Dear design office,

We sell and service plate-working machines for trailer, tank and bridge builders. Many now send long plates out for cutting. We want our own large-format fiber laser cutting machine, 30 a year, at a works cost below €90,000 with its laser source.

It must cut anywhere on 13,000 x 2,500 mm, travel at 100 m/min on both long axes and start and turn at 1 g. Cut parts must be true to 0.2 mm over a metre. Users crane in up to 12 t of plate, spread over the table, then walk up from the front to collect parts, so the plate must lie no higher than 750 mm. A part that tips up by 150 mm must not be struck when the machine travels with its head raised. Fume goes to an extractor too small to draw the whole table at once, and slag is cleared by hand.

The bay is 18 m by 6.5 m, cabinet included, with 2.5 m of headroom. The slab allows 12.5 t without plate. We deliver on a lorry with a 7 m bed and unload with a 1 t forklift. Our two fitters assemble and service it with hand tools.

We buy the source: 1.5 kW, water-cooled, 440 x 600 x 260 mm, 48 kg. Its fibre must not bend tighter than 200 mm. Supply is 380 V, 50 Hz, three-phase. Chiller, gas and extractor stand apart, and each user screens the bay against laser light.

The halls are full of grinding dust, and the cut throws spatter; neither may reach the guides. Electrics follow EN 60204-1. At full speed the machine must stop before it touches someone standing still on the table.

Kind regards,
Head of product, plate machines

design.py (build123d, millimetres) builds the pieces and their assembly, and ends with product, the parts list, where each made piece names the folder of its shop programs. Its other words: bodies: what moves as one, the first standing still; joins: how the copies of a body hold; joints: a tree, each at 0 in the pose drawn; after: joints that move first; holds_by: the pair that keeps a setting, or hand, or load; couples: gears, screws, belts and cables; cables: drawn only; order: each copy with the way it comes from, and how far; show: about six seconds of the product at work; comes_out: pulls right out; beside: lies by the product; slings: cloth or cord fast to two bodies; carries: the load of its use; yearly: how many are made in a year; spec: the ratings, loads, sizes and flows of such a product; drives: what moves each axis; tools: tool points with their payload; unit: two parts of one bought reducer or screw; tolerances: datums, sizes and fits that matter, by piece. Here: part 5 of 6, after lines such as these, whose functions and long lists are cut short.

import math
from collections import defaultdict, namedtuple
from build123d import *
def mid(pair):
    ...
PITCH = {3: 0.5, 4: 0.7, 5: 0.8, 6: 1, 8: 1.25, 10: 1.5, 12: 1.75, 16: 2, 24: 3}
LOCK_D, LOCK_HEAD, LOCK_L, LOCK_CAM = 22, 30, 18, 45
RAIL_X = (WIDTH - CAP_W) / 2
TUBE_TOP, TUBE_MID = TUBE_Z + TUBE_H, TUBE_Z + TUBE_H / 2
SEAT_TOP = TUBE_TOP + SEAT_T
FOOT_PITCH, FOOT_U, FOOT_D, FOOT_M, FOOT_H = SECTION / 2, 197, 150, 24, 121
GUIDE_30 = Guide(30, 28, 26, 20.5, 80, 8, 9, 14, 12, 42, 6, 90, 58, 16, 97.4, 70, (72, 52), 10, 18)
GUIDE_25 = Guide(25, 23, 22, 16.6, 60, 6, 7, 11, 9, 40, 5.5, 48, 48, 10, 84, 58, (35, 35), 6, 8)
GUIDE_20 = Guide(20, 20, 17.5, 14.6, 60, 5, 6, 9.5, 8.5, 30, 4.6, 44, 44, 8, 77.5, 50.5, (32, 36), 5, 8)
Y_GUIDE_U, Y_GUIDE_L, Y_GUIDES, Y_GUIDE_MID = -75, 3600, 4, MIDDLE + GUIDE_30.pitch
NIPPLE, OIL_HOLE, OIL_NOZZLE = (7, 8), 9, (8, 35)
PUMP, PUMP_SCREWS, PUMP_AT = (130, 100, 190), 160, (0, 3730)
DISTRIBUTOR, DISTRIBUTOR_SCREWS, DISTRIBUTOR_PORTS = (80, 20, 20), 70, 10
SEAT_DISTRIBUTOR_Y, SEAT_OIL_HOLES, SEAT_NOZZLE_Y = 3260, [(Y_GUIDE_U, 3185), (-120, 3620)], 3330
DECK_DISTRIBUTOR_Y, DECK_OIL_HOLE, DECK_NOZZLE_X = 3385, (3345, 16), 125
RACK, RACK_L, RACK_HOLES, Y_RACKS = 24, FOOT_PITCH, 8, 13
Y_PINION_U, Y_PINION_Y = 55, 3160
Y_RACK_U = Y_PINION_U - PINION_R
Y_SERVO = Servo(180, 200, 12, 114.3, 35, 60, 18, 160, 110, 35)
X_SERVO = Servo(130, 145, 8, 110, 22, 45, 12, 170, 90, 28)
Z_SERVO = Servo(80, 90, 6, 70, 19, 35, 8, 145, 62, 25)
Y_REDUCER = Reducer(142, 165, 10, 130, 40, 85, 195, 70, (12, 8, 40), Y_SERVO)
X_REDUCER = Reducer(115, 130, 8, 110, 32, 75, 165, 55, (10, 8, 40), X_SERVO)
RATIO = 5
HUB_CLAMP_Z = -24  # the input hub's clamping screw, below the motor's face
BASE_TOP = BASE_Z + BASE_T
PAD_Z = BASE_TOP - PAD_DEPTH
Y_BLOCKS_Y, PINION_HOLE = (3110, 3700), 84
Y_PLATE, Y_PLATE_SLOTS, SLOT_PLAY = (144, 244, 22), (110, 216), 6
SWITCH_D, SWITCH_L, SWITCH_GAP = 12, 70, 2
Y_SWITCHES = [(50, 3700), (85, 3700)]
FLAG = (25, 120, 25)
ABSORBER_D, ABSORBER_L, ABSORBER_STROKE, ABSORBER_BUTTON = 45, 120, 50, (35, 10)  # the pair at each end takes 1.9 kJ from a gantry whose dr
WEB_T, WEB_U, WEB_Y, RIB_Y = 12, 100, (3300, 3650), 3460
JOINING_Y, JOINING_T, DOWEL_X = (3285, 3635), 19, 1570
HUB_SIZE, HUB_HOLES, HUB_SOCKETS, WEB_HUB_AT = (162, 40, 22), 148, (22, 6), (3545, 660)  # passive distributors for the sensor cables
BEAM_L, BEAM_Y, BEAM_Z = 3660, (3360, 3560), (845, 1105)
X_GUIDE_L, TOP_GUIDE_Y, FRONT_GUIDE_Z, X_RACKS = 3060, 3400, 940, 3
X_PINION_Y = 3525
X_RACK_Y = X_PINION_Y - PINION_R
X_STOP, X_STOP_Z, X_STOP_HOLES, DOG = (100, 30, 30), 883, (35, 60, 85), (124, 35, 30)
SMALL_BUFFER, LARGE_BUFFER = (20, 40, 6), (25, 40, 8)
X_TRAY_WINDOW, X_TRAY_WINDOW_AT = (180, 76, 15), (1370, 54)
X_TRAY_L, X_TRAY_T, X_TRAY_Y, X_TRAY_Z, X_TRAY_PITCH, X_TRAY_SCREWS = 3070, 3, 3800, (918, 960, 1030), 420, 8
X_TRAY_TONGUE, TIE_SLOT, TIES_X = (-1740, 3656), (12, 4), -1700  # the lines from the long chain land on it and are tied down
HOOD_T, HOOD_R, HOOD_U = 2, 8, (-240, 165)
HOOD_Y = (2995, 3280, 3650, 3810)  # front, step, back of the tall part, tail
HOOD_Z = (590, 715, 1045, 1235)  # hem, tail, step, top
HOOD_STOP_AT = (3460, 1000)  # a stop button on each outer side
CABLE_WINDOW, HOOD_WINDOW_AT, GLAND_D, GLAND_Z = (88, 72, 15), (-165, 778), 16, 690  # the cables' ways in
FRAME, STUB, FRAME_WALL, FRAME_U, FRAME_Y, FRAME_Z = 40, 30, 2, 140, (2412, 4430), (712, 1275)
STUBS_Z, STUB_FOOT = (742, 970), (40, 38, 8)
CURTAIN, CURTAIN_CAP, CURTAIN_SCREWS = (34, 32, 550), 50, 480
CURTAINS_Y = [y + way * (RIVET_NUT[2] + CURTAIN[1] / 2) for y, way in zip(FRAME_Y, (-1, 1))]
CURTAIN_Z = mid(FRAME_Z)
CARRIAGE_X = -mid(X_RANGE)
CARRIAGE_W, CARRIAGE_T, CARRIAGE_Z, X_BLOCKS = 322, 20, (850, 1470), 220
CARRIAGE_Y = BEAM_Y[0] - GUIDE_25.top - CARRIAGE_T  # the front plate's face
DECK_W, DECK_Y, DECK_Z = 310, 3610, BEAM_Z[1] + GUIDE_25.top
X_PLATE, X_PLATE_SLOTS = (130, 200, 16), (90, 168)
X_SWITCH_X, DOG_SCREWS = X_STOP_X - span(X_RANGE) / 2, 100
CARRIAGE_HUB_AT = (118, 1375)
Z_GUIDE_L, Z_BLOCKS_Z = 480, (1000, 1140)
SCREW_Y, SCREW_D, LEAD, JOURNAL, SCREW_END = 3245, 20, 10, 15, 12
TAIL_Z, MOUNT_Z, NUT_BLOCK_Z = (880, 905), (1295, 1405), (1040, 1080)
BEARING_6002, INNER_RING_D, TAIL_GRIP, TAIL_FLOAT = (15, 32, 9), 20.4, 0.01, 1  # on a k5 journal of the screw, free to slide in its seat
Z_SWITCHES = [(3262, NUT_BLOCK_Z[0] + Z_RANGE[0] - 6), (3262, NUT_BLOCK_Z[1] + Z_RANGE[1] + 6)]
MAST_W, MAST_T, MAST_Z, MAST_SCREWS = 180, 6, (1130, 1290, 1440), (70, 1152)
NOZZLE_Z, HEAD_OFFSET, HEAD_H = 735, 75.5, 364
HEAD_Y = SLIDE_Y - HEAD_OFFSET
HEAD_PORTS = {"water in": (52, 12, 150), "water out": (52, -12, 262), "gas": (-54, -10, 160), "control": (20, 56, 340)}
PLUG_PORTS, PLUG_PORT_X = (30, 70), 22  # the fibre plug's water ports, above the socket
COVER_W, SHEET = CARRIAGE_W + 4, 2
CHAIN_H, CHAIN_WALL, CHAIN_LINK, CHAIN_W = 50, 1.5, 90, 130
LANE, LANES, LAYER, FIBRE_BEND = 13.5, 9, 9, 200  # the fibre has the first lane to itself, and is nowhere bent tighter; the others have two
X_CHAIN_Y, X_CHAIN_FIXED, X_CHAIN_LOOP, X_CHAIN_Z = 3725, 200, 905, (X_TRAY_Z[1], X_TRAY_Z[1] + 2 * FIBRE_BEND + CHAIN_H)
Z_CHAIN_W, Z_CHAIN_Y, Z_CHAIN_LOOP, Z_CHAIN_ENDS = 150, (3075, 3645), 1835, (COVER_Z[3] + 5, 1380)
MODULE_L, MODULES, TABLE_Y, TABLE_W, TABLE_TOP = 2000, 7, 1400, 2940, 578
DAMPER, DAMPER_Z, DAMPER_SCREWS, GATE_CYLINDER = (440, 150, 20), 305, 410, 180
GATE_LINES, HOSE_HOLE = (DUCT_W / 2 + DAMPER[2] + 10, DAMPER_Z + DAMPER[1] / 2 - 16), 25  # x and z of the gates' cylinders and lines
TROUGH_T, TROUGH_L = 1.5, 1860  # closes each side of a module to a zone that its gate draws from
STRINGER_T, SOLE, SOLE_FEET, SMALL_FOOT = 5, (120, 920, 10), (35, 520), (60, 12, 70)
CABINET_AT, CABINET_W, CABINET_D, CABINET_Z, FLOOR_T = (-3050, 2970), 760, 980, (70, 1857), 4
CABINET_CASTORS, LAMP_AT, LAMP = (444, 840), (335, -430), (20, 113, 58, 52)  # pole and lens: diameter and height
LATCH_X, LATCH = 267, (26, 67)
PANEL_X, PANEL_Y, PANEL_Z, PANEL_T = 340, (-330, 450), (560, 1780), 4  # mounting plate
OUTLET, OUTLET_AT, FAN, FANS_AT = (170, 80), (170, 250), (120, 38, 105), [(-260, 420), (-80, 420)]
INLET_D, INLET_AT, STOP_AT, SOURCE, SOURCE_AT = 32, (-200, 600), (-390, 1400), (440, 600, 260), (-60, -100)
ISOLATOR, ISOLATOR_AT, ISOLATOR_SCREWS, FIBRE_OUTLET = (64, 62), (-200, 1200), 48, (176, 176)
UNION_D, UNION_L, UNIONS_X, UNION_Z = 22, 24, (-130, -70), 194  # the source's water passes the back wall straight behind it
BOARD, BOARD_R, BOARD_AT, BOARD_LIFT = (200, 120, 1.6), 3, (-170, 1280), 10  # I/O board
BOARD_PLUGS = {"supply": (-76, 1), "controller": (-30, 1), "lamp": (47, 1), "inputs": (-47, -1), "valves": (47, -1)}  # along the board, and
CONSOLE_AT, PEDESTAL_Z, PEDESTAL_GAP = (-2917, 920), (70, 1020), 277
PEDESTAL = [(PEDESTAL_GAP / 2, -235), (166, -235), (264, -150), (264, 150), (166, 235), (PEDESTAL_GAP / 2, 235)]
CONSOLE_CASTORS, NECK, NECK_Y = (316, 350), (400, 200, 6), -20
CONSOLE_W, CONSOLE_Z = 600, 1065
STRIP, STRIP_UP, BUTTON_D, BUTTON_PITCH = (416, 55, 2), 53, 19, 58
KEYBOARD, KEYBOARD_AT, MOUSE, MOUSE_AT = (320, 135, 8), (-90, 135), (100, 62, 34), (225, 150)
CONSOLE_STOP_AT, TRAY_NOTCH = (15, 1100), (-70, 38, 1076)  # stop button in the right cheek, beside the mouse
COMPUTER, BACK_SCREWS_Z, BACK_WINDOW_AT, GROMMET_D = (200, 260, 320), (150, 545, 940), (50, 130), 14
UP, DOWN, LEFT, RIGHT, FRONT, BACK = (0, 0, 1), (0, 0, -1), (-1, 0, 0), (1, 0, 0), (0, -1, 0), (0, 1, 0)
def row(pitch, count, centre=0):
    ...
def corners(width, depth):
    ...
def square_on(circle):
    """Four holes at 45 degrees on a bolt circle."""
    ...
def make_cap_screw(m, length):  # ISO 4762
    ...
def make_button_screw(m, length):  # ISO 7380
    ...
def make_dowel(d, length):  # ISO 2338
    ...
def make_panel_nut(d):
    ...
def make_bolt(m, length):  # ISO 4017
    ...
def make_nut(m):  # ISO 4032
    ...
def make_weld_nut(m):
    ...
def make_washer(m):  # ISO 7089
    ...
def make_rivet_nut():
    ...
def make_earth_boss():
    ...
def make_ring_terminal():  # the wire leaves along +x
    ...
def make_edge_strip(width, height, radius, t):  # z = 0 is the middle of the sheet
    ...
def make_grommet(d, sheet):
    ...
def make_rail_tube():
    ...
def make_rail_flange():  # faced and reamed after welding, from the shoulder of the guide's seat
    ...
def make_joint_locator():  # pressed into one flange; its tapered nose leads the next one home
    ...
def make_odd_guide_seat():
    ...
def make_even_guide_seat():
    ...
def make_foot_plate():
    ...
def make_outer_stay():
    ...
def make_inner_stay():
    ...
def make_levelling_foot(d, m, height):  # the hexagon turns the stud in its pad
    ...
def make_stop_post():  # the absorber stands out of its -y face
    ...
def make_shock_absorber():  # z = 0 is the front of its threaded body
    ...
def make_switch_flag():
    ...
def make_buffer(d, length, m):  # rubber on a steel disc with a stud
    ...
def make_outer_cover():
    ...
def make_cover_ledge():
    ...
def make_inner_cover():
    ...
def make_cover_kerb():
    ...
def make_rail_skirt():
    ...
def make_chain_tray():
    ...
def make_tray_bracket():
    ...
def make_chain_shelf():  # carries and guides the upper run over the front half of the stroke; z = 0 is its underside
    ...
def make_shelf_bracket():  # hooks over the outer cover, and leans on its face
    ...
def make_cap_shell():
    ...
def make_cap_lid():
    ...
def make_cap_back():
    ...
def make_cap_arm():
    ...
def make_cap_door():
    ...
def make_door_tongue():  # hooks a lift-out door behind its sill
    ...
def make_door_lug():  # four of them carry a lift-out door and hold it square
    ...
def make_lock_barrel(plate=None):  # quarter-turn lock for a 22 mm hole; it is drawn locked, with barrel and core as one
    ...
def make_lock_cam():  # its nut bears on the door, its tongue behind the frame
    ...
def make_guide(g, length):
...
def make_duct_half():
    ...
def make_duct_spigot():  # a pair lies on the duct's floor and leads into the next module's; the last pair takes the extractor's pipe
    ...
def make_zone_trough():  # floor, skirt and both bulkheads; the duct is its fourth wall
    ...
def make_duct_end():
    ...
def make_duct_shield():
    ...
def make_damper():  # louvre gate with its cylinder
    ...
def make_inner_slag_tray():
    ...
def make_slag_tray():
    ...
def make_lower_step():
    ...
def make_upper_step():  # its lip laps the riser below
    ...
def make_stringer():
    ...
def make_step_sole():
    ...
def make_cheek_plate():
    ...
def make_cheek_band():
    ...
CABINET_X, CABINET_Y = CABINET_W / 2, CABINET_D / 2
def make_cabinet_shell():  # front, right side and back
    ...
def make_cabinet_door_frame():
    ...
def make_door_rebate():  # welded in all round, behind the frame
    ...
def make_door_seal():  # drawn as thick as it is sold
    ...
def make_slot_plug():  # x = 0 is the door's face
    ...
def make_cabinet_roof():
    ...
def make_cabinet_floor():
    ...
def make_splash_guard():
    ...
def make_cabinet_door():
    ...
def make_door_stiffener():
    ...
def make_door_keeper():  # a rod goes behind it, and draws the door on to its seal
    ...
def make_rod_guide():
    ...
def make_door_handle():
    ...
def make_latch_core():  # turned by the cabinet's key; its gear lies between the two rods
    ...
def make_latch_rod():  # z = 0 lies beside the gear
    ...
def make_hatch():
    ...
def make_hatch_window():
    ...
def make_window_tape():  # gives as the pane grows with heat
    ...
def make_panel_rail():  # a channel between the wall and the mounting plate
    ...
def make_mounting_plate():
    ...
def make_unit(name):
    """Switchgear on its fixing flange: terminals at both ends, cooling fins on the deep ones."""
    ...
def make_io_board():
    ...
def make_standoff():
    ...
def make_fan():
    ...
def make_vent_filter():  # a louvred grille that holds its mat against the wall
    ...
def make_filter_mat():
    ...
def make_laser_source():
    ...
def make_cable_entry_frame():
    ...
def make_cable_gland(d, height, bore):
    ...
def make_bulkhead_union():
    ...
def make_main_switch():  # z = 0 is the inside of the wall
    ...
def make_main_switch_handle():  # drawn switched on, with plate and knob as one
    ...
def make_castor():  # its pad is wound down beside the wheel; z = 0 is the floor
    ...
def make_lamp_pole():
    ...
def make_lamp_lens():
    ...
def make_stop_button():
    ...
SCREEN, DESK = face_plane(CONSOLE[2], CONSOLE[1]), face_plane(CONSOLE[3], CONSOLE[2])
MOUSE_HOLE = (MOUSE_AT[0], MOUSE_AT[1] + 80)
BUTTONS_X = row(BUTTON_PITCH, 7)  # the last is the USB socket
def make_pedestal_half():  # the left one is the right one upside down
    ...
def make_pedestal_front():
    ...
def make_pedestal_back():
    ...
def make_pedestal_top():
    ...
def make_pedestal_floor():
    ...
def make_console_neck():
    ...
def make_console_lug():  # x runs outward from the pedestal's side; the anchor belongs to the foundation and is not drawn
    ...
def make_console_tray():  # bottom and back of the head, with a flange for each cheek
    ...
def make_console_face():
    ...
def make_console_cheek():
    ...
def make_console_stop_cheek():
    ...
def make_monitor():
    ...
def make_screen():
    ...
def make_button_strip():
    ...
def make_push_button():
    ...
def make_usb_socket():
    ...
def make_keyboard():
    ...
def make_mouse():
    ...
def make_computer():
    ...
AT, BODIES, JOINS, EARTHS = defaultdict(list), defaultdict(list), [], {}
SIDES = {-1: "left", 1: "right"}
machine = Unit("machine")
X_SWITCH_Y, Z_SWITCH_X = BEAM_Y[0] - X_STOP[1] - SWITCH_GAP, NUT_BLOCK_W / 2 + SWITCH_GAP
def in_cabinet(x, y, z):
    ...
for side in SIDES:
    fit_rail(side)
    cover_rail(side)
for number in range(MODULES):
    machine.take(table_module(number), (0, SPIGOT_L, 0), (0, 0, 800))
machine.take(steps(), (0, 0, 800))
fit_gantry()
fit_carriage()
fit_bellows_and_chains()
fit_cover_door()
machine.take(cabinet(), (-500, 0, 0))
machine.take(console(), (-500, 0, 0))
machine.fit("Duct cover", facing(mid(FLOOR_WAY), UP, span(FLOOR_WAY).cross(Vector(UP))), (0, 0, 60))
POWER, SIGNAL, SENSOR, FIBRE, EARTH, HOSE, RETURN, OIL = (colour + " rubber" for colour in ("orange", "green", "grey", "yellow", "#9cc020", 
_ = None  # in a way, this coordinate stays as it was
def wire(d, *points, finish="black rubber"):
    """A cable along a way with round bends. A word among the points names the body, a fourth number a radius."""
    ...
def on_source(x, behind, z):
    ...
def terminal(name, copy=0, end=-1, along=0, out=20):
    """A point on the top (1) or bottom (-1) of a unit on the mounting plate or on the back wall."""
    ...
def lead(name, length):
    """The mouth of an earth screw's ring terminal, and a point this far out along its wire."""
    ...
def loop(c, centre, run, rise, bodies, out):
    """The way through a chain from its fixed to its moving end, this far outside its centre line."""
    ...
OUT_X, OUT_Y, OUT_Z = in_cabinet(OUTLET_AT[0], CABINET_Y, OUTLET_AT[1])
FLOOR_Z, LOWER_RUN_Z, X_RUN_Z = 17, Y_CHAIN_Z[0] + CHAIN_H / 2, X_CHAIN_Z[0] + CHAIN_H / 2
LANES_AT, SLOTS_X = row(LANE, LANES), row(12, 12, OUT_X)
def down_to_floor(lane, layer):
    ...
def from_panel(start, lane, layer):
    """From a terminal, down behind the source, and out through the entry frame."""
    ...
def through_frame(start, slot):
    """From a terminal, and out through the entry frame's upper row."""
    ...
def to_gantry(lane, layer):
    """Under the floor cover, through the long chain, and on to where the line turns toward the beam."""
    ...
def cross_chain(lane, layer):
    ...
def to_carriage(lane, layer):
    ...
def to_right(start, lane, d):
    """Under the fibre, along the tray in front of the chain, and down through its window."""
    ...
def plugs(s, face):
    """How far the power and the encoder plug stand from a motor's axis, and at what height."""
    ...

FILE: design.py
def feed_end_seat(s):
    x = lambda u: s * (RAIL_X + u)
    sockets, socket_u = row(*HUB_SOCKETS, WEB_HUB_AT[0]), -WEB_U - WEB_T / 2 - HUB_SIZE[2] - 8
    plug = lambda k: [(_, sockets[k], _), (_, _, WEB_HUB_AT[1]), (x(socket_u), _, _)]
    (power_u, power_z), (encoder_u, encoder_z) = plugs(Y_SERVO, PAD_Z + Y_PLATE[2] + Y_REDUCER.length)
    runs = (
        (8, SENSOR, terminal("Terminal block", along=60 + 15 * s), -172, 766, plug(2)),
        (14, POWER, terminal("Y servo drive", s > 0, out=110), -188, 790, [(_, Y_PINION_Y, _), (_, _, power_z), (x(Y_PINION_U - power_u), _, _)]),
        (8, SIGNAL, terminal("Y servo drive", s > 0, out=160), -165, 804, [(_, Y_PINION_Y + 40, _), (_, _, 870), (_, Y_PINION_Y, encoder_z), (x(Y_PINION_U - encoder_u), _, _)]),
    )
    for k, (d, finish, start, u, z, inside) in enumerate(runs):
        if s < 0:
            way = [*from_panel(start, 5 + k, 1), *to_gantry(5 + k, 1), (_, X_CHAIN_Y + LANES_AT[5 + k], _, 100), (-1960, _, 790, 100), (-1750, _, z)]
        else:
            way = [*to_right(start, 2 + k, d), (_, 3720 + 20 * k, z)]
        wire(d, *way, (x(u), _, _), *inside, finish=finish)
    for k, (u, y) in enumerate(Y_SWITCHES):
        wire(4, "gantry", (x(u), y, TUBE_TOP + FLAG[2] + SWITCH_GAP + SWITCH_L + 12), (_, _, 595 + 8 * k), (x(-160), _, _), *plug(5 - k))
    for y, wall, out, k in zip(CURTAINS_Y, (HOOD_Y[0], HOOD_Y[3]), SIDES, (0, 3)):  # tied under the lower stub
        under_stub = [(_, y - 65 * out, _), (_, y - 115 * out, STUBS_Z[0] - STUB / 2 - 3), (_, wall + 90 * out, _), (_, wall + 40 * out, GLAND_Z)]
        wire(5, "gantry", (x(FRAME_U), y, CURTAIN_Z - CURTAIN[2] / 2), (_, _, GLAND_Z), *under_stub, (_, wall - 35 * out, _), (x(-160), _, 695), *plug(k))
    wire(5, "gantry", (x(HOOD_U[1] - 45), *HOOD_STOP_AT), (x(80), _, _), (_, JOINING_Y[1] + 7, _), (_, _, 705), (x(-160), _, _), *plug(1))


def feed_carriage():
    x = lambda dx: CARRIAGE_X + dx
    lower = lambda start, lane: from_panel(start, lane, -1) + to_carriage(lane, -1)
    (power_x, power_z), (encoder_x, encoder_z) = plugs(X_SERVO, DECK_Z + CARRIAGE_T + X_PLATE[2] + X_REDUCER.length)
    wire(12, *lower(terminal("X servo drive", out=110), 8), (x(-124), _, _), (_, X_PINION_Y, _), (_, _, power_z), (x(-power_x), _, _), finish=POWER)
    wire(8, *lower(terminal("X servo drive", out=150), 7), (x(-100), _, _), (_, 3580, _), (_, _, encoder_z), (_, X_PINION_Y, _), (x(-encoder_x), _, _), finish=SIGNAL)
    (power_y, power_z), (encoder_y, encoder_z) = plugs(Z_SERVO, MOUNT_Z[1])
    wire(10, *lower(terminal("Z servo drive", out=110), 3), (x(95), _, _), (_, 3380, _), (x(0), 3350, 1440), (_, _, power_z), (_, SCREW_Y + power_y, _), finish=POWER)
    wire(8, *lower(terminal("Z servo drive", out=145), 2), (x(112), _, _), (_, 3350, _), (x(35), 3345, 1470), (_, _, encoder_z), (x(0), 3320, _), (_, SCREW_Y + encoder_y, _), finish=SIGNAL)
    hub_x, sockets, socket_y = x(CARRIAGE_HUB_AT[0]), row(*HUB_SOCKETS, CARRIAGE_HUB_AT[1]), CARRIAGE_Y - HUB_SIZE[2] - 8
    wire(8, *lower(terminal("Terminal block", along=100), 1), (x(130), _, _), (_, 3390, _), (hub_x, _, 1495), (_, 3235, _), (_, _, sockets[5]), (_, socket_y, _), finish=SENSOR)
    tail_y, tail_x = X_SWITCH_Y - SWITCH_L - 12, Z_SWITCH_X + SWITCH_L + 12
    plug = lambda k: [(_, _, sockets[k]), (hub_x, _, _), (_, socket_y, _)]
    wire(4, "carriage", (x(-X_SWITCH_X), tail_y, X_STOP_Z), (_, 3228, _), (_, _, 1510), (_, 3405, _), (x(X_SWITCH_X), _, _), (_, 3250, _), *plug(3))
    wire(4, "carriage", (x(X_SWITCH_X), tail_y, X_STOP_Z), (_, 3228, _), *plug(2))
    for k, (y, z) in enumerate(Z_SWITCHES):
        wire(4, "carriage", (x(tail_x), y, z), (x(152 - 6 * k), _, _), (_, 3242, z + 40), *plug(k))


def feed_head():
    x, back, mast = lambda dx: CARRIAGE_X + dx, Z_CHAIN_Y[1] - CHAIN_H / 2, (_, _, MAST_Z[1] - 10)
    head = lambda dx, dy, dz: (x(dx), HEAD_Y + dy, NOZZLE_Z + dz)
    arch = lambda dx, out: loop(Z_CHAIN, (x(dx), mid(Z_CHAIN_Y), Z_CHAIN_LOOP), UP, FRONT, ("carriage", "slide"), out)
    lift = lambda dx, out: [(x(dx), _, _), (_, back + out, _), *arch(dx, out), mast]
    port = lambda dx, dy, dz: [head(dx, dy, dz + 60), head(dx, dy, dz)]
    wire(10, "bed", on_source(FIBRE_OUTLET[0], 30, FIBRE_OUTLET[1]), *down_to_floor(0, 0), *to_carriage(0, 0), (x(150), _, _), (x(-66), back + 12, _), *arch(-66, 12)[2:5],
         (_, _, 1700), (x(0), HEAD_Y, 1500), head(0, 0, HEAD_H + 130), finish=FIBRE)
    wire(10, "bed", terminal("Gas valve block", along=68, out=50), (_, _, 520), (OUT_X + LANES_AT[8], 3830, FLOOR_Z + LAYER, 100), *to_carriage(8, 1), *lift(-35, -LAYER), *port(*HEAD_PORTS["gas"]), finish=HOSE)
    wire(8, *from_panel(terminal("Height controller", along=-30), 6, -1), *to_carriage(6, -1), *lift(16, -LAYER), *port(*HEAD_PORTS["control"]), finish=SENSOR)
    inlet, outlet = ([head(PLUG_PORT_X + 36, 0, HEAD_H + z), head(PLUG_PORT_X, 0, HEAD_H + z)] for z in PLUG_PORTS)
    for k, (finish, dx, out, end) in enumerate(((HOSE, 43, -LAYER, port(*HEAD_PORTS["water in"])), (RETURN, 30, LAYER, [head(PLUG_PORT_X + 36, 0, HEAD_H + 125), *outlet]))):
        floor = [(_, _, FLOOR_Z - LAYER), (_, OUT_Y + 125 - 15 * k, _), (OUT_X + LANES_AT[4 + k], _, _)]
        wire(10, "bed", terminal("Water manifold", along=25 * k - 40, out=25), *floor, *to_carriage(4 + k, -1), *lift(dx, out), *end, finish=finish)
    wire(10, "slide", *port(*HEAD_PORTS["water out"])[::-1], *inlet, finish=RETURN)


def feed_oil():
    oil = lambda *points: wire(4, *points, finish=OIL)
    face, (right, cross, left) = RAIL_X + PUMP_AT[0] - PUMP[0] / 2, row(30, 3, PUMP_AT[1])
    outlet, under_tray = HOOD_Z[1] + 35, X_TRAY_Z[1] - 10
    wire(6, *to_right(terminal("Terminal block", along=20), 1, 6), (_, 3700, 870), (face + 10, _, _), finish=SENSOR)
    for s in SIDES:
        x, ports, top = lambda u: s * (RAIL_X + u), row(DISTRIBUTOR_PORTS, 6, SEAT_DISTRIBUTOR_Y), BASE_TOP + DISTRIBUTOR[2] + NIPPLE[1]
        feed = [(face, right, outlet)] if s > 0 else [(face, left, outlet), (face - 30, _, _), (_, 3790, under_tray), (x(-140), _, _)]
        oil("gantry", *feed, (x(-140), _, outlet), (_, ports[5], _), (x(Y_GUIDE_U), _, 700), (_, _, top))
        oil("gantry", (x(Y_GUIDE_U), ports[4], top), (_, _, top + 25), (x(Y_RACK_U), SEAT_NOZZLE_Y, _), (_, _, BASE_TOP + NIPPLE[1]))
        reach, z = oil_port(GUIDE_30)[1], SEAT_TOP + oil_port(GUIDE_30)[2]
        (front_u, front_y), (rear_u, rear_y) = SEAT_OIL_HOLES
        oil("gantry", (x(front_u), ports[0], top), (_, _, top + 25), (_, front_y, _), (_, _, z), (_, Y_BLOCKS_Y[0] + reach, _))
        oil("gantry", (x(Y_GUIDE_U), ports[3], top), (_, _, top + 25), (x(rear_u), _, _), (_, rear_y, _), (_, _, z), (x(Y_GUIDE_U), _, _), (_, Y_BLOCKS_Y[1] - reach, _))
    x, ports, deck = lambda dx: CARRIAGE_X + dx, row(DISTRIBUTOR_PORTS, 6), DECK_Z + CARRIAGE_T
    top, (reach, rise) = deck + DISTRIBUTOR[2] + NIPPLE[1], oil_port(GUIDE_25)[1:]
    oil("gantry", (face, cross, outlet), (face - 30, _, _), (_, X_CHAIN_Y + LANES_AT[5], under_tray), (X_TRAY_TONGUE[0] - 20, _, _), (_, _, X_RUN_Z - LAYER), *cross_chain(5, 1),
        (x(148), _, _), (_, 3430, _), (_, _, top + 45), (x(ports[2]), DECK_DISTRIBUTOR_Y, _), (_, _, top))
    oil("carriage", (x(ports[3]), DECK_DISTRIBUTOR_Y, top), (_, _, top + 20), (_, 3425, _), (x(DECK_NOZZLE_X), _, _), (_, X_RACK_Y, _), (_, _, deck + NIPPLE[1]))
    for s in SIDES:
        start = lambda k, dy: ["carriage", (x(s * ports[4 + k]), DECK_DISTRIBUTOR_Y, top), (_, _, top + 20 + 8 * k), (x(2.5 * s), DECK_OIL_HOLE[0] + dy, _)]
        end = (x(s * (X_BLOCKS / 2 - reach)), _, _)
        oil(*start(0, 2.5), (_, _, BEAM_Z[1] + rise - 2), (x(30 * s), TOP_GUIDE_Y, BEAM_Z[1] + rise), end)
        oil(*start(1, -2.5), (_, _, 1050), (_, BEAM_Y[0] - rise, 1000), (_, _, FRONT_GUIDE_Z), end)


def wire_cabinet():
    def link(d, a, b, z, finish="black rubber"):
        wire(d, "bed", a, (_, _, z), (*b[:2], _), b, finish=finish)

    over, between, under = 1805, 1470, 1130
    top, bottom = (lambda name, copy=0, along=0, out=20, end=end: terminal(name, copy, end, along, out) for end in (1, -1))
    ahead = lambda out: CABINET_AT[0] + PANEL_X - out
    switch = [in_cabinet(ISOLATOR_AT[0], CABINET_Y - 45, ISOLATOR_AT[1] + s * ISOLATOR[0] / 2) for s in SIDES]
    wire(18, "bed", in_cabinet(INLET_AT[0], CABINET_Y + 35, INLET_AT[1]), in_cabinet(INLET_AT[0], 400, INLET_AT[1]), (_, _, 900), (*switch[0][:2], 1080), switch[0])
    wire(18, "bed", switch[1], (_, _, 1320), in_cabinet(ISOLATOR_AT[0], 410, 1450), (_, _, over), in_cabinet(PANEL_X - 30, 370, over), top("Main breaker", out=30))
    link(18, bottom("Main breaker", 0, 15, 48), bottom("Line filter", 0, -15, 55), between)
    link(18, top("Line filter", 0, 20, 35), top("Contactor", 0, 0, 35), over)
    wire(18, "bed", bottom("Contactor", 0, 0, 60), (_, _, 1525), (ahead(185), _, _), (_, top("Contactor", 1)[1], 1760), (ahead(45), _, _), top("Contactor", 1, 0, 45))
    link(18, bottom("Contactor", 1, 10, 24), top("Branch breakers", 0, 110, 24), between)
    wire(18, "bed", bottom("Line filter", 0, 37, 22), top("Terminal block", 0, 67, 22))
    link(18, bottom("Terminal block", 0, -105), bottom("Branch breakers", 0, 135), 850)
    drives = [("Y servo drive", 0), ("Y servo drive", 1), ("X servo drive", 0), ("Z servo drive", 0)]
    for k, drive in enumerate(drives):
        link(12 if k < 3 else 10, top("Branch breakers", 0, 27 - 54 * k, 50), bottom(*drive, -12, 60), 1086 + 14 * k)
        link(5, top(*drive, 12, 140), top(*drives[k + 1], 0, 155) if k < 3 else top("Height controller", out=30), 1440 if k < 3 else over, SIGNAL)
        link(6, top(*drive, -12, 100), top(*drives[k + 1], 12, 115) if k < 3 else bottom("Safety relay", 0, 12, 95), 1445 if k < 3 else 1500, SENSOR)
    link(12, bottom("Branch breakers", 0, 23, 30), on_source(150, -40, SOURCE[2]), 620)
    wire(8, "bed", top("Branch breakers", 0, 92, 12), bottom("Power supply", 0, -18, 12))
    wire(8, "bed", bottom("Power supply", 0, -40), top("Fuse row", 0, 30))
    wire(5, "bed", top("Fuse row", 0, -35), bottom("Safety relay", 0, 5))
    link(5, top("Fuse row", 0, -15, 10), bottom("Height controller", 0, 45, 10), 1510)
    plug = {name: in_cabinet(PANEL_X - BOARD_LIFT - BOARD[2] - 5, BOARD_AT[0] - along, BOARD_AT[1] + end * BOARD[1] / 2) for name, (along, end) in BOARD_PLUGS.items()}
    link(5, bottom("Fuse row", 0, 30, 10), plug["supply"], 1380)
    link(10, bottom("Fuse row", 0, 35, 26), top("Terminal block", 0, -135, 28), 1065)
    for copy in (0, 1):
        link(4, top("Safety relay", 0, 0, 70 + 12 * copy), top("Contactor", copy, 15, 70 + 12 * copy), over - 15 * copy)
    header = (plug["controller"][0] - 8, plug["controller"][1], plug["controller"][2] - 7)
    link(6, bottom("Height controller", 0, 20), header, 1385, SENSOR)
    link(8, plug["inputs"], top("Terminal block", 0, -120, 8), under, SENSOR)
    for start, along, out in ((bottom("Safety relay", 0, -10, 60), -90, 75), (bottom("Height controller", 0, 5, 28), -75, 85)):  # curtains and stops; the gates' bus
        end = top("Terminal block", 0, along, 28)
        wire(6, "bed", start, (_, _, 1520), (ahead(out), _, 1480), (_, _, 1150 - out), (*end[:2], 1040), end, finish=SENSOR)
    link(6, bottom("Terminal block", 0, -130), on_source(100, -40, SOURCE[2]), 660, SENSOR)
    command = on_source(50, -40, SOURCE[2])
    wire(8, "bed", bottom("Height controller", 0, -15, 28), (_, _, 1520), (ahead(110), _, 1460), (_, _, 700), (*command[:2], 580), command, finish=SIGNAL)
    lamp, stop = in_cabinet(*LAMP_AT, CABINET_Z[1] - 14), in_cabinet(CABINET_X - 45, *STOP_AT)
    wire(5, "bed", lamp, (_, _, 1790), (lamp[0] - 60, _, 1730), (_, _, 1420), (*plug["lamp"][:2], 1400), plug["lamp"])
    wire(5, "bed", stop, (stop[0] - 70, _, _), (_, bottom("Safety relay")[1], 1500), bottom("Safety relay", out=75))
    for k, (x, z) in enumerate(FANS_AT):
        end = bottom("Terminal block", 0, -80 - 8 * k)
        wire(4, "bed", in_cabinet(x, CABINET_Y - 20, z + FAN[0] / 2), (_, _, 520), (_, end[1], 720), (end[0], _, _), end)
    wire(5, *through_frame(bottom("Terminal block", 0, -5), 0), (_, OUT_Y + 30, _), (_, _, 325), (top("Water manifold", 0, -40)[0], _, _), top("Water manifold", 0, -40, 30), finish=SENSOR)
    for k, (start, finish) in enumerate(((bottom("Terminal block", 0, 5), SENSOR), (plug["valves"], SENSOR), (bottom("Height controller", 0, 33, 28), SIGNAL))):  # pressure switch, valves, set-point
        end = bottom("Gas valve block", 0, 12 * k - 60, 30)
        wire(5, *through_frame(start, 1 + k), (_, end[1], _), (_, _, 400), (end[0], _, 580), end, finish=finish)
    for k, (x, finish) in enumerate(zip(UNIONS_X, (HOSE, RETURN))):
        wire(12, "bed", top("Water manifold", 0, 35 - 30 * k, 25), (_, _, 280 + 22 * k), in_cabinet(x, CABINET_Y + 90, 280 + 22 * k), (_, _, UNION_Z), on_source(x - SOURCE_AT[0], 0, UNION_Z - CABINET_Z[0] - FLOOR_T), finish=finish)
    strap = [lead(name, 110) for name in ("cabinet", "door")]
    wire(5, "bed", *strap[0], "cabinet door", *strap[1][::-1], finish=EARTH)
    bar = bottom("Terminal block", 0, 125)
    wire(5, "bed", *lead("cabinet", 60), in_cabinet(0, -440, 434), (*bar[:2], 434), bar, finish=EARTH)


def to_floor(start, slot, d):
    """From the mounting plate, out over the trunk, and down to the floor beside it."""
    behind = 12 * (len(SLOTS_X) - slot)
    return [*through_frame(start, slot), (_, OUT_Y + 60 + behind, _), (OUT_X + 130, _, _), (OUT_X + 280, OUT_Y + 200 + behind, d / 2)]


def wire_bed():
    for k, name in enumerate(SIDES.values()):
        end, near = lead(name + " rail", 60)
        wire(6, *to_floor(terminal("Terminal block", along=135 + 8 * k), 4 + k, 6), (near.X - 160, _, _), (near.X - 80, end.Y, _), near, end, finish=EARTH)
    lugs = [lead(f"table {k + 1}", 60) for k in range(MODULES)]
    wire(6, *to_floor(terminal("Terminal block", along=115), 6, 6), (lugs[1][1].X, _, _), (_, _, lugs[1][1].Z), *lugs[1][::-1], finish=EARTH)
    for a, b in zip(lugs, lugs[1:]):
        wire(6, "bed", *a, *b[::-1], finish=EARTH)
    gates = row(MODULE_L, MODULES, TABLE_Y + MODULES * MODULE_L / 2)
    for k, s in enumerate(SIDES):
        air = ["bed", terminal("Gas valve block", along=56 - 10 * k), (_, _, 4), (_, OUT_Y + 160 + 12 * k, _)]
        for d, finish, dx, way in ((8, HOSE, 5, air), (5, SENSOR, -6, to_floor(terminal("Terminal block", along=-25 + 8 * k), 8 - k, 5))):
            x, z = s * (GATE_LINES[0] + dx), GATE_LINES[1]
            wire(d, *way, (x, _, _), (_, TABLE_Y + 30, _), (_, _, z), (_, gates[0] - GATE_CYLINDER / 2, _), finish=finish)
            for a, b in zip(gates, gates[1:]):
                wire(d, "bed", (x, a + GATE_CYLINDER / 2, z), (_, b - GATE_CYLINDER / 2, _), finish=finish)


def wire_console():
    at = lambda x, y, z: (CONSOLE_AT[0] + x, CONSOLE_AT[1] + y, z)
    on = lambda plane, x, y, z: at(*plane.from_local_coords((x, y, z)))
    case = PEDESTAL_Z[0] + FLOOR_T + COMPUTER[2]
    down = lambda x: [at(x, NECK_Y, 1085), at(x, NECK_Y, case)]
    wire(6, "bed", on(SCREEN, 0, 200, -36), on(SCREEN, 0, 200, -56), at(0, 110, 1200), at(0, 80, 1110), at(0, NECK_Y, 1100), at(0, NECK_Y, case))
    wire(4, "bed", on(DESK, *KEYBOARD_AT, 0), on(DESK, *KEYBOARD_AT, -25), *down(-60))
    wire(3, "bed", on(DESK, MOUSE_AT[0], MOUSE_AT[1] + MOUSE[1] / 2, 8), on(DESK, *MOUSE_HOLE, 8), on(DESK, *MOUSE_HOLE, -20), at(80, NECK_Y, 1110), at(80, NECK_Y, case))
    for x in BUTTONS_X:
        wire(3, "bed", on(SCREEN, x, STRIP_UP, -26), on(SCREEN, x, STRIP_UP, -38), at(x / 2, 85, 1120), at(x / 2, NECK_Y + 20, 1100), at(x / 2, NECK_Y + 20, case))
    back, (stop_y, stop_z) = PEDESTAL[-1][1], CONSOLE_STOP_AT
    for k, (d, start, end) in enumerate((
        (8, [at(35, COMPUTER[1] / 2, 130)], terminal("Height controller", along=-45)),
        (8, [at(50, COMPUTER[1] / 2, 130)], terminal("Terminal block", along=-60)),
        (5, [at(CONSOLE_W / 2 - 45, stop_y, stop_z), at(115, stop_y, stop_z), at(115, stop_y, 700), at(65, 160, 600), at(65, 160, 130)], terminal("Terminal block", along=-40)),
    )):
        x, lane = start[-1][0], -2450 - 12 * k
        wire(d, *to_floor(end, 9 + k, d), (lane, _, _), (_, 2100, _), (x, CONSOLE_AT[1] + back + 170, _), (_, CONSOLE_AT[1] + back + 50, 130), *start[::-1])


for side in SIDES:
    feed_end_seat(side)
feed_carriage()
feed_head()
feed_oil()
wire_cabinet()
wire_bed()
wire_console()


def placed(piece, name):
    return [place * piece for place in AT[name]]


if __name__ == "__main__":
    assembly = Compound(children=[
        *placed(make_chain(Y_CHAIN), "Cable drag chain Y"),  # Cable drag chain Y
        *placed(make_chain(X_CHAIN), "Cable drag chain X"),  # Cable drag chain X
        *placed(make_chain(Z_CHAIN), "Cable drag chain Z"),  # Cable drag chain Z
        *placed(make_rail_bellows(0), "Folding bellows front"),  # Folding bellows front
        *placed(make_rail_bellows(1), "Folding bellows rear"),  # Folding bellows rear
        *placed(make_beam_bellows(0), "Folding bellows left"),  # Folding bellows left
        *placed(make_beam_bellows(1), "Folding bellows right"),  # Folding bellows right
        *placed(make_rail_tube(), "Rail tube"),  # Rail tube
        *placed(make_rail_flange(), "Rail flange"),  # Rail flange
        *placed(make_odd_guide_seat(), "Odd guide seat"),  # Odd guide seat
        *placed(make_foot_plate(), "Foot plate"),  # Foot plate
        *placed(make_outer_stay(), "Outer stay"),  # Outer stay
        *placed(make_inner_stay(), "Inner stay"),  # Inner stay
        *placed(make_stop_post(), "Stop post"),  # Stop post
        *placed(make_switch_flag(), "Switch flag"),  # Switch flag
        *placed(make_shock_absorber(), "Shock absorber"),  # Shock absorber
        *placed(make_panel_nut(ABSORBER_D), "Absorber nut"),  # Absorber nut
        *placed(make_joint_locator(), "Joint locator"),  # Joint locator
        *placed(make_levelling_foot(FOOT_D, FOOT_M, FOOT_H), "Levelling foot"),  # Levelling foot
        *placed(make_even_guide_seat(), "Even guide seat"),  # Even guide seat
        *placed(make_earth_boss(), "Earth boss"),  # Earth boss
        *placed(make_ring_terminal(), "Ring terminal"),  # Ring terminal
        *placed(make_cap_back(), "Cap back"),  # Cap back
        *placed(make_cap_arm(), "Cap arm"),  # Cap arm
        *placed(make_cap_shell(), "Cap shell"),  # Cap shell
        *placed(make_cap_lid(), "Cap lid"),  # Cap lid
        *placed(make_cap_door(), "Cap door"),  # Cap door
        *placed(make_door_tongue(), "Door tongue"),  # Door tongue
        *placed(make_door_lug(), "Door lug"),  # Door lug
        *placed(make_lock_barrel(), "Lock barrel"),  # Lock barrel
        *placed(make_lock_cam(), "Lock cam"),  # Lock cam
        *placed(make_guide(GUIDE_30, Y_GUIDE_L), "Y guide rail"),  # Y guide rail
        *placed(make_rack(), "Rack"),  # Rack
        *placed(make_inner_cover(), "Inner cover"),  # Inner cover
        *placed(make_cover_kerb(), "Cover kerb"),  # Cover kerb
        *placed(make_outer_cover(), "Outer cover"),  # Outer cover
        *placed(make_cover_ledge(), "Cover ledge"),  # Cover ledge
        *placed(make_rail_skirt(), "Rail skirt"),  # Rail skirt
        *placed(make_chain_tray(), "Chain tray"),  # Chain tray
        *placed(make_tray_bracket(), "Tray bracket"),  # Tray bracket
        *placed(make_chain_shelf(), "Chain shelf"),  # Chain shelf
        *placed(make_shelf_bracket(), "Shelf bracket"),  # Shelf bracket
        *placed(make_duct_cover(), "Duct cover"),  # Duct cover
        *placed(make_table_side(), "Table side"),  # Table side
        *placed(make_table_cross_tube(), "Table cross tube"),  # Table cross tube
        *placed(make_table_leg(), "Table leg"),  # Table leg
        *placed(make_leg_plate(), "Leg plate"),  # Leg plate
        *placed(make_tray_bearer(), "Tray bearer"),  # Tray bearer
        *placed(make_duct_half(), "Duct half"),  # Duct half
        *placed(make_weld_nut(5), "Weld nut M5"),  # Weld nut M5
        *placed(make_duct_spigot(), "Duct spigot"),  # Duct spigot
        *placed(make_zone_trough(), "Zone trough"),  # Zone trough
        *placed(make_duct_end(), "Duct end"),  # Duct end
        *placed(make_comb(), "Comb"),  # Comb
        *placed(make_table_end_bar(), "Table end bar"),  # Table end bar
        *placed(make_damper(), "Fume damper"),  # Fume damper
        *placed(make_grommet(HOSE_HOLE, TROUGH_T), "Hose grommet"),  # Hose grommet
        *placed(make_inner_slag_tray(), "Inner slag tray"),  # Inner slag tray
        *placed(make_slag_tray(), "Slag tray"),  # Slag tray
        *placed(make_duct_shield(), "Duct shield"),  # Duct shield
        *placed(make_slat(), "Slat"),  # Slat
        *placed(make_lower_step(), "Lower step"),  # Lower step
        *placed(make_stringer(), "Stringer"),  # Stringer
        *placed(make_step_sole(), "Step sole"),  # Step sole
        *placed(make_upper_step(), "Upper step"),  # Upper step
        *placed(make_levelling_foot(*SMALL_FOOT), "Small levelling foot"),  # Small levelling foot
        *placed(make_cheek_band(), "Cheek band"),  # Cheek band
        *placed(make_cheek_plate(), "Cheek plate"),  # Cheek plate
        *placed(make_weld_nut(6), "Weld nut M6"),  # Weld nut M6
        *placed(make_guide_block(GUIDE_30), "Y guide block"),  # Y guide block
        *placed(make_left_seat_base(), "Left seat base"),  # Left seat base
        *placed(make_right_seat_base(), "Right seat base"),  # Right seat base
        *placed(make_seat_web(), "Seat web"),  # Seat web

        *placed(make_seat_rib(), "Seat rib"),  # Seat rib
        *placed(make_joining_plate(), "Joining plate"),  # Joining plate
        *placed(make_mesh_block(), "Mesh block"),  # Mesh block
        *placed(make_proximity_switch(), "Proximity switch"),  # Proximity switch
        *placed(make_panel_nut(SWITCH_D), "Switch nut"),  # Switch nut
        *placed(make_sensor_hub(), "Sensor hub"),  # Sensor hub
        *placed(make_oil_pump(), "Oil pump"),  # Oil pump
        *placed(make_oil_distributor(), "Oil distributor"),  # Oil distributor
        *placed(make_oil_nozzle(), "Oil nozzle"),  # Oil nozzle
        *placed(make_reducer_input(Y_REDUCER), "Y reducer input"),  # Y reducer input
        *placed(make_reducer_output(Y_REDUCER), "Y reducer output"),  # Y reducer output
        *placed(make_reducer_case(Y_REDUCER), "Y reducer"),  # Y reducer
        *placed(make_y_motor_plate(), "Y motor plate"),  # Y motor plate
        *placed(make_key(Y_REDUCER), "Y pinion key"),  # Y pinion key
        *placed(make_pinion(Y_REDUCER), "Y pinion"),  # Y pinion
        *placed(make_servo_rotor(Y_SERVO), "Y motor rotor"),  # Y motor rotor
        *placed(make_servo_case(Y_SERVO), "Y servo motor"),  # Y servo motor
        *placed(make_gantry_beam(), "Gantry beam"),  # Gantry beam
        *placed(make_guide(GUIDE_25, X_GUIDE_L), "X guide rail"),  # X guide rail
        *placed(make_guide_block(GUIDE_25), "X guide block"),  # X guide block
        *placed(make_x_stop(), "X stop"),  # X stop
        *placed(make_buffer(*LARGE_BUFFER), "Large buffer"),  # Large buffer
        *placed(make_buffer(*SMALL_BUFFER), "Small buffer"),  # Small buffer
        *placed(make_x_chain_tray(), "X chain tray"),  # X chain tray
        *placed(make_edge_strip(*X_TRAY_WINDOW, X_TRAY_T), "Long edge strip"),  # Long edge strip
        *placed(make_left_hood(), "Left hood"),  # Left hood
        *placed(make_hood_outer_side(), "Hood outer side"),  # Hood outer side
        *placed(make_hood_inner_side(), "Hood inner side"),  # Hood inner side
        *placed(make_bellows_wall(), "Bellows wall"),  # Bellows wall
        *placed(make_cable_gland(GLAND_D, 22, 6), "Cable gland"),  # Cable gland
        *placed(make_panel_nut(GLAND_D), "Panel nut M16"),  # Panel nut M16
        *placed(make_edge_strip(*CABLE_WINDOW, SHEET), "Edge strip"),  # Edge strip
        *placed(make_frame_bar(), "Frame bar"),  # Frame bar
        *placed(make_frame_post(), "Frame post"),  # Frame post
        *placed(make_front_stub(), "Front stub"),  # Front stub
        *placed(make_stub_foot(), "Stub foot"),  # Stub foot
        *placed(make_rivet_nut(), "Rivet nut"),  # Rivet nut
        *placed(make_rear_stub(), "Rear stub"),  # Rear stub
        *placed(make_light_curtain(), "Light curtain"),  # Light curtain
        *placed(make_curtain_window(), "Light curtain window"),  # Light curtain window
        *placed(make_curtain_cap(), "Light curtain cap"),  # Light curtain cap
        *placed(make_hood_apron(), "Hood apron"),  # Hood apron
        *placed(make_service_cover(), "Service cover"),  # Service cover
        *placed(make_right_hood(), "Right hood"),  # Right hood
        *placed(make_arm_plate(), "Arm plate"),  # Arm plate
        *placed(make_chain_arm(), "Chain arm"),  # Chain arm
        *placed(make_arm_paddle(), "Arm paddle"),  # Arm paddle
        *placed(make_carriage_deck(), "Carriage deck"),  # Carriage deck
        *placed(make_carriage_plate(), "Carriage plate"),  # Carriage plate
        *placed(make_z_riser(), "Z riser"),  # Z riser
        *placed(make_guide(GUIDE_20, Z_GUIDE_L), "Z guide rail"),  # Z guide rail
        *placed(make_guide_block(GUIDE_20), "Z guide block"),  # Z guide block
        *placed(make_ball_screw(), "Ball screw"),  # Ball screw
        *placed(make_ball_nut(), "Ball nut"),  # Ball nut
        *placed(make_z_nut_block(), "Z nut block"),  # Z nut block
        *placed(make_support_housing(), "Fixed bearing housing"),  # Fixed bearing housing
        *placed(make_support_rings(), "Fixed bearing rings"),  # Fixed bearing rings
        *placed(make_lock_nut(), "Bearing lock nut"),  # Bearing lock nut
        *placed(make_z_motor_mount(), "Z motor mount"),  # Z motor mount
        *placed(make_coupling(), "Coupling"),  # Coupling
        *placed(make_servo_rotor(Z_SERVO), "Z motor rotor"),  # Z motor rotor
        *placed(make_servo_case(Z_SERVO), "Z servo motor"),  # Z servo motor
        *placed(make_bearing_ring(BEARING_6002[0], INNER_RING_D), "Tail bearing inner ring"),  # Tail bearing inner ring
        *placed(make_bearing_ring(INNER_RING_D, BEARING_6002[1]), "Tail bearing outer ring"),  # Tail bearing outer ring
        *placed(make_z_tail_block(), "Z tail block"),  # Z tail block
        *placed(make_x_dog(), "X dog"),  # X dog
        *placed(make_reducer_input(X_REDUCER), "X reducer input"),  # X reducer input
        *placed(make_reducer_output(X_REDUCER), "X reducer output"),  # X reducer output
        *placed(make_reducer_case(X_REDUCER), "X reducer"),  # X reducer
        *placed(make_x_motor_plate(), "X motor plate"),  # X motor plate
        *placed(make_key(X_REDUCER), "X pinion key"),  # X pinion key
        *placed(make_pinion(X_REDUCER), "X pinion"),  # X pinion
        *placed(make_servo_rotor(X_SERVO), "X motor rotor"),  # X motor rotor
        *placed(make_servo_case(X_SERVO), "X servo motor"),  # X servo motor
        *placed(make_cover_back(), "Cover back"),  # Cover back
        *placed(make_rear_hatch(), "Rear hatch"),  # Rear hatch
        *placed(make_cover_left_side(), "Cover left side"),  # Cover left side
        *placed(make_hinge_plate(), "Hinge plate"),  # Hinge plate
        *placed(make_cover_right_side(), "Cover right side"),  # Cover right side
        *placed(make_chain_lug(), "Chain lug"),  # Chain lug
        *placed(make_z_slide(), "Z slide"),  # Z slide
        *placed(make_z_mast(), "Z mast"),  # Z mast
        *placed(make_cutting_head(), "Cutting head"),  # Cutting head
        *placed(make_ceramic_ring(), "Ceramic ring"),  # Ceramic ring
        *placed(make_nozzle(), "Nozzle"),  # Nozzle
        *placed(make_focus_lens(), "Focus lens"),  # Focus lens
        *placed(make_fibre_plug(), "Fibre plug"),  # Fibre plug
        *placed(make_cover_door(), "Cover door"),  # Cover door
        *placed(make_door_tab(), "Door tab"),  # Door tab
        *placed(make_door_trim(), "Door trim"),  # Door trim
        *placed(make_hinge_leaf(True), "Hinge pin leaf"),  # Hinge pin leaf
        *placed(make_hinge_leaf(False), "Hinge eye leaf"),  # Hinge eye leaf
        *placed(make_cabinet_shell(), "Cabinet shell"),  # Cabinet shell
        *placed(make_panel_rail(), "Panel rail"),  # Panel rail
        *placed(make_cabinet_floor(), "Cabinet floor"),  # Cabinet floor
        *placed(make_cabinet_roof(), "Cabinet roof"),  # Cabinet roof
        *placed(make_cabinet_door_frame(), "Cabinet door frame"),  # Cabinet door frame
        *placed(make_door_rebate(), "Door rebate"),  # Door rebate
        *placed(make_door_keeper(), "Door keeper"),  # Door keeper
        *placed(make_castor(), "Castor"),  # Castor
        *placed(make_mounting_plate(), "Mounting plate"),  # Mounting plate
        *placed(make_unit("Main breaker"), "Main breaker"),  # Main breaker
        *placed(make_unit("Line filter"), "Line filter"),  # Line filter
        *placed(make_unit("Contactor"), "Contactor"),  # Contactor
        *placed(make_unit("Power supply"), "Power supply"),  # Power supply
        *placed(make_unit("Safety relay"), "Safety relay"),  # Safety relay
        *placed(make_unit("Height controller"), "Height controller"),  # Height controller
        *placed(make_unit("Y servo drive"), "Y servo drive"),  # Y servo drive
        *placed(make_unit("X servo drive"), "X servo drive"),  # X servo drive
        *placed(make_unit("Z servo drive"), "Z servo drive"),  # Z servo drive
        *placed(make_unit("Branch breakers"), "Branch breakers"),  # Branch breakers
        *placed(make_unit("Terminal block"), "Terminal block"),  # Terminal block
        *placed(make_unit("Fuse row"), "Fuse row"),  # Fuse row
        *placed(make_unit("Gas valve block"), "Gas valve block"),  # Gas valve block
        *placed(make_unit("Water manifold"), "Water manifold"),  # Water manifold
        *placed(make_standoff(), "Board standoff"),  # Board standoff
        *placed(make_io_board(), "Input output board"),  # Input output board
        *placed(make_laser_source(), "Laser source"),  # Laser source
        *placed(make_splash_guard(), "Splash guard"),  # Splash guard
        *placed(make_fan(), "Cabinet fan"),  # Cabinet fan
        *placed(make_vent_filter(), "Vent filter"),  # Vent filter
        *placed(make_filter_mat(), "Filter mat"),  # Filter mat
        *placed(make_cable_entry_frame(), "Cable entry frame"),  # Cable entry frame
        *placed(make_cable_gland(INLET_D, 35, 19), "Mains gland"),  # Mains gland
        *placed(make_panel_nut(INLET_D), "Panel nut M32"),  # Panel nut M32
        *placed(make_bulkhead_union(), "Bulkhead union"),  # Bulkhead union
        *placed(make_main_switch(), "Main switch"),  # Main switch
        *placed(make_main_switch_handle(), "Main switch handle"),  # Main switch handle
        *placed(make_stop_button(), "Emergency stop button"),  # Emergency stop button
        *placed(make_panel_nut(LOCK_D), "Panel nut M22"),  # Panel nut M22
        *placed(make_lamp_pole(), "Tower lamp pole"),  # Tower lamp pole
        *placed(make_lamp_lens(), "Tower lamp green lens"),  # Tower lamp green lens
        *placed(make_lamp_lens(), "Tower lamp yellow lens"),  # Tower lamp yellow lens
        *placed(make_lamp_lens(), "Tower lamp red lens"),  # Tower lamp red lens
        *placed(make_hatch(), "Hatch"),  # Hatch
        *placed(make_window_tape(), "Window tape"),  # Window tape
        *placed(make_hatch_window(), "Hatch window"),  # Hatch window
        *placed(make_lock_barrel(LATCH), "Hatch latch"),  # Hatch latch
        *placed(make_cabinet_door(), "Cabinet door"),  # Cabinet door
        *placed(make_door_stiffener(), "Door stiffener"),  # Door stiffener
        *placed(make_rod_guide(), "Rod guide"),  # Rod guide
        *placed(make_door_seal(), "Door seal"),  # Door seal
        *placed(make_slot_plug(), "Slot plug"),  # Slot plug
        *placed(make_door_handle(), "Door handle"),  # Door handle
        *placed(make_latch_core(), "Latch core"),  # Latch core
        *placed(make_latch_rod(), "Latch rod"),  # Latch rod
        *placed(make_pedestal_floor(), "Pedestal floor"),  # Pedestal floor
        *placed(make_pedestal_half(), "Pedestal half"),  # Pedestal half
        *placed(make_weld_nut(4), "Weld nut M4"),  # Weld nut M4
        *placed(make_pedestal_front(), "Pedestal front"),  # Pedestal front
        *placed(make_pedestal_top(), "Pedestal top"),  # Pedestal top
        *placed(make_console_neck(), "Console neck"),  # Console neck
        *placed(make_console_lug(), "Console lug"),  # Console lug
        *placed(make_console_tray(), "Console tray"),  # Console tray
        *placed(make_computer(), "Control computer"),  # Control computer
        *placed(make_pedestal_back(), "Pedestal back"),  # Pedestal back
        *placed(make_console_face(), "Console face"),  # Console face
        *placed(make_console_cheek(), "Console cheek"),  # Console cheek
        *placed(make_console_stop_cheek(), "Console stop cheek"),  # Console stop cheek
        *placed(make_monitor(), "Monitor"),  # Monitor
        *placed(make_screen(), "Monitor screen"),  # Monitor screen
        *placed(make_button_strip(), "Button strip"),  # Button strip
        *placed(make_push_button(), "Push button"),  # Push button
        *placed(make_usb_socket(), "USB socket"),  # USB socket
        *placed(make_panel_nut(BUTTON_D), "Panel nut M19"),  # Panel nut M19
        *placed(make_grommet(GROMMET_D, SHEET), "Grommet"),  # Grommet
        *placed(make_keyboard(), "Keyboard"),  # Keyboard
        *placed(make_mouse(), "Mouse"),  # Mouse
        *placed(make_button_screw(3, 6), "Button screw M3x6"),  # Button screw M3x6
        *placed(make_button_screw(4, 8), "Button screw M4x8"),  # Button screw M4x8
        *placed(make_button_screw(4, 10), "Button screw M4x10"),  # Button screw M4x10
        *placed(make_button_screw(4, 10), "Button screw M4x10, thread lock"),  # Button screw M4x10, thread lock
        *placed(make_button_screw(4, 16), "Button screw M4x16"),  # Button screw M4x16
        *placed(make_button_screw(4, 25), "Button screw M4x25"),  # Button screw M4x25
        *placed(make_button_screw(5, 10), "Button screw M5x10"),  # Button screw M5x10
        *placed(make_button_screw(5, 10), "Button screw M5x10, thread lock"),  # Button screw M5x10, thread lock
        *placed(make_button_screw(5, 12), "Button screw M5x12"),  # Button screw M5x12
        *placed(make_button_screw(5, 12), "Button screw M5x12, thread lock"),  # Button screw M5x12, thread lock
        *placed(make_button_screw(5, 16), "Button screw M5x16"),  # Button screw M5x16
        *placed(make_button_screw(5, 16), "Button screw M5x16, thread lock"),  # Button screw M5x16, thread lock
        *placed(make_button_screw(5, 25), "Button screw M5x25"),  # Button screw M5x25
        *placed(make_button_screw(6, 10), "Button screw M6x10"),  # Button screw M6x10
        *placed(make_button_screw(6, 12), "Button screw M6x12"),  # Button screw M6x12
        *placed(make_button_screw(6, 12), "Button screw M6x12, thread lock"),  # Button screw M6x12, thread lock
        *placed(make_button_screw(6, 16), "Button screw M6x16"),  # Button screw M6x16
        *placed(make_button_screw(6, 20), "Button screw M6x20, thread lock"),  # Button screw M6x20, thread lock
        *placed(make_button_screw(8, 10), "Button screw M8x10, thread lock"),  # Button screw M8x10, thread lock
        *placed(make_cap_screw(4, 16), "Cap screw M4x16, thread lock"),  # Cap screw M4x16, thread lock
        *placed(make_cap_screw(5, 20), "Cap screw M5x20, thread lock"),  # Cap screw M5x20, thread lock
        *placed(make_cap_screw(5, 40), "Cap screw M5x40, thread lock"),  # Cap screw M5x40, thread lock
        *placed(make_cap_screw(6, 20), "Cap screw M6x20, thread lock"),  # Cap screw M6x20, thread lock
        *placed(make_cap_screw(6, 25), "Cap screw M6x25, thread lock"),  # Cap screw M6x25, thread lock
        *placed(make_cap_screw(6, 30), "Cap screw M6x30"),  # Cap screw M6x30
        *placed(make_cap_screw(6, 30), "Cap screw M6x30, thread lock"),  # Cap screw M6x30, thread lock
        *placed(make_cap_screw(6, 35), "Cap screw M6x35, thread lock"),  # Cap screw M6x35, thread lock
        *placed(make_cap_screw(8, 20), "Cap screw M8x20, thread lock"),  # Cap screw M8x20, thread lock
        *placed(make_cap_screw(8, 25), "Cap screw M8x25, thread lock"),  # Cap screw M8x25, thread lock
        *placed(make_cap_screw(8, 30), "Cap screw M8x30"),  # Cap screw M8x30
        *placed(make_cap_screw(8, 30), "Cap screw M8x30, thread lock"),  # Cap screw M8x30, thread lock
        *placed(make_cap_screw(8, 35), "Cap screw M8x35, thread lock"),  # Cap screw M8x35, thread lock
        *placed(make_cap_screw(8, 40), "Cap screw M8x40, thread lock"),  # Cap screw M8x40, thread lock
        *placed(make_cap_screw(10, 25), "Cap screw M10x25, thread lock"),  # Cap screw M10x25, thread lock
        *placed(make_cap_screw(10, 35), "Cap screw M10x35, thread lock"),  # Cap screw M10x35, thread lock
        *placed(make_cap_screw(10, 40), "Cap screw M10x40, thread lock"),  # Cap screw M10x40, thread lock
        *placed(make_cap_screw(12, 40), "Cap screw M12x40, thread lock"),  # Cap screw M12x40, thread lock
        *placed(make_dowel(8, 30), "Dowel 8x30"),  # Dowel 8x30
        *placed(make_bolt(16, 45), "Hexagon bolt M16x45"),  # Hexagon bolt M16x45
        *placed(make_nut(4), "Nut M4"),  # Nut M4
        *placed(make_nut(5), "Nut M5"),  # Nut M5
        *placed(make_nut(6), "Nut M6"),  # Nut M6
        *placed(make_nut(12), "Nut M12"),  # Nut M12
        *placed(make_nut(16), "Nut M16"),  # Nut M16
        *placed(make_nut(24), "Nut M24"),  # Nut M24
        *placed(make_washer(8), "Washer M8"),  # Washer M8
        *placed(make_washer(10), "Washer M10"),  # Washer M10
    ])


def every(name):
    return [f"{name}-{k + 1}" for k in range(len(AT[name]))]


def made(material, finish, *names):
    return {name: {"folder": name.lower().replace(" ", "_"), "material": material, "finish": finish} for name in names}


def bought(what, material, finish, grams=None, threads=()):
    return {"bought": what, "material": material, "finish": finish, **({"grams": grams} if grams else {}), **({"threads": list(threads)} if threads else {})}


def thread(m, points, way, length, male=False, pitch=None):
    return [{"male": male, "d": m, "pitch": pitch or PITCH[m], "from": list(p), "to": list(Vector(p) + Vector(way) * length)} for p in points]


def panel_thread(d, length, pitch=1.5):
    return thread(d, [(0, 0, 0)], DOWN, length, True, pitch)


def guide_set(axis, g):
    what = f"profile rail guide size {g.size} with preloaded blocks"
    return {f"{axis} guide rail": bought(what, "bearing steel", "steel"), f"{axis} guide block": bought(what, "bearing steel", "steel", threads=thread(g.thread, [(x, y, g.top) for x, y in corners(*g.holes)], DOWN, g.deep))}


def servo_set(axis, rating, case, rotor, finish="black paint"):
    what = f"AC servo motor 400 V {rating} with absolute encoder"
    return {f"{axis} servo motor": bought(what, "aluminium", finish, case), f"{axis} motor rotor": bought(what, "steel", "steel", rotor)}


def reducer_set(axis, r, case, output, hub):
    what, s = f"planetary reducer size {r.flange}, {RATIO}:1, 3 arcmin", r.servo
    seats = thread(r.screw, [(x, y, 0) for x, y in square_on(r.circle)], UP, 22) + thread(s.screw, [(x, y, r.length) for x, y in square_on(s.circle)], DOWN, 28)
    return {
        f"{axis} reducer": bought(what, "steel", "aluminium", case, seats),
        f"{axis} reducer output": bought(what, "steel", "steel", output),
        f"{axis} reducer input": bought(what, "steel", "steel", hub, thread(6, [(s.shaft / 2 + 7, -1, HUB_CLAMP_Z)], FRONT, 22)),
        f"{axis} pinion": bought(RACK_SET, "steel", "blackened steel"),
        f"{axis} pinion key": bought("parallel key DIN 6885 A {} x {} x {}".format(*r.key), "steel", "steel"),
    }


def chain_set(axis, c, grams):
    return {f"Cable drag chain {axis}": bought(f"closed cable drag chain {c.width} x {CHAIN_H} with end links", "PA6", "black plastic", grams)}


STEEL, SHEET_STEEL, ALLOY = "mild steel S235", "steel DC01", "aluminium 6061-T6"
WHITE, BLUE, BLACK = "#f1f1ee paint", "#0b2a56 paint", "#17181a paint"
RACK_SET = "helical rack and pinion set, module 2, hardened and ground"
BALL_SCREW = f"ground ball screw {SCREW_D} x {LEAD} with flanged nut and machined ends"
FIXED_BEARING = "fixed bearing unit FK15 with paired angular-contact bearings and lock nut"
CUTTING_HEAD = "autofocus laser cutting head 3 kW with focus servo motor, encoder and capacitive height sensor"
VENT_FILTER = "exhaust filter 150 x 150 with louvred grille and G3 mat, IP54"
CURTAIN_SET, TOWER_LAMP, PANEL_MONITOR = "safety light curtain 24 V, type 4, resolution 30 mm, 8 ms", "three-colour LED tower lamp 24 V 3 W", "panel monitor 23 inch 24 V 25 W"
QUARTER_TURN, ROD_LATCH = "quarter-turn lock 22 mm", "rod latch set: handle, keyed core with a pinion, two rack rods"
STANDARDS = {"Cap screw": "ISO4762", "Button screw": "ISO7380", "Hexagon bolt": "ISO4017", "Nut": "ISO4032", "Washer": "ISO7089", "Dowel": "ISO2338"}
SWITCHGEAR = {
    "Main breaker": ("moulded-case circuit breaker 400 V 40 A", 900),
    "Line filter": ("three-phase line filter 400 V 50 A", 1800),
    "Contactor": ("contactor 400 V 40 A, coil 24 V", 900),
    "Power supply": ("power supply 400 V to 24 V 350 W", 900),
    "Safety relay": ("two-channel safety relay 24 V, 8 ms, with instant and delayed contacts", 300),
    "Height controller": ("laser-cutting motion and height controller 24 V 10 W with real-time network, gate bus, and enable, PWM and two 0-10 V outputs", 700),
    "Y servo drive": ("servo drive 400 V 3 kW, 12 A, 28 A peak, with brake resistor, dynamic brake, quick-stop input and STO", 3400),
    "X servo drive": ("servo drive 400 V 1.5 kW, 5.4 A, 14 A peak, with brake resistor, dynamic brake, quick-stop input and STO", 2200),
    "Z servo drive": ("servo drive 400 V 1 kW, 3.5 A, 8.5 A peak, with brake output, quick-stop input and STO", 1500),
    "Branch breakers": ("row of six three-pole circuit breakers 400 V, 4 to 16 A", 2100),
    "Terminal block": ("row of terminals with earth bar", 700),
    "Fuse row": ("row of six fuse terminals 24 V, 1 to 6.3 A", 150),
    "Gas valve block": ("gas block with solenoid and proportional valves 24 V, pressure switch and air regulator", 2200),
    "Water manifold": ("two-circuit cooling-water manifold with a flow switch in each return", 900),
}
NOZZLE_TIP = [CARRIAGE_X, HEAD_Y, NOZZLE_Z]
RACK_DRIVES = (("left", "Y", 1, -1, 2), ("right", "Y", 2, 1, Y_RACKS + 2), ("cross", "X", 1, -1, 2 * Y_RACKS + 2))  # axis, copy, sense, rack

product = {
    "name": "Large-format fiber laser cutting machine",
    "yearly": 30,
    "pieces": {  # castors, buttons, fans, shock absorbers and fume gates move only within themselves, and are drawn in one piece
        **made(STEEL, BLACK, "Rail tube", "Rail flange", "Odd guide seat", "Even guide seat", "Foot plate", "Outer stay", "Inner stay", "Stop post", "Switch flag", "Cap arm"),
        **made(STEEL, BLACK, "Left seat base", "Right seat base", "Seat web", "Seat rib", "Joining plate", "Mesh block", "Chain arm", "Arm plate", "Arm paddle", "Z mast"),
        **made("steel C45", "blackened steel", "Joint locator", "Y motor plate", "X stop", "X dog"),
        **made(STEEL, BLUE, "Cap back", "Chain tray", "Tray bracket", "Shelf bracket", "Frame bar", "Frame post", "Front stub", "Rear stub", "Stub foot"),
        **made(SHEET_STEEL, BLUE, "Cap shell", "Cap lid", "Rail skirt", "Cheek plate", "Cheek band", "Cabinet door", "Door stiffener", "Chain shelf"),
        **made(SHEET_STEEL, BLACK, "X chain tray"),
        **made(SHEET_STEEL, WHITE, "Outer cover", "Cover ledge", "Inner cover", "Cap door", "Door tongue", "Left hood", "Right hood", "Hood outer side", "Hood inner side", "Bellows wall", "Hood apron", "Service cover"),
        **made(SHEET_STEEL, WHITE, "Cover back", "Rear hatch", "Cover left side", "Cover right side", "Door tab", "Cover door"),
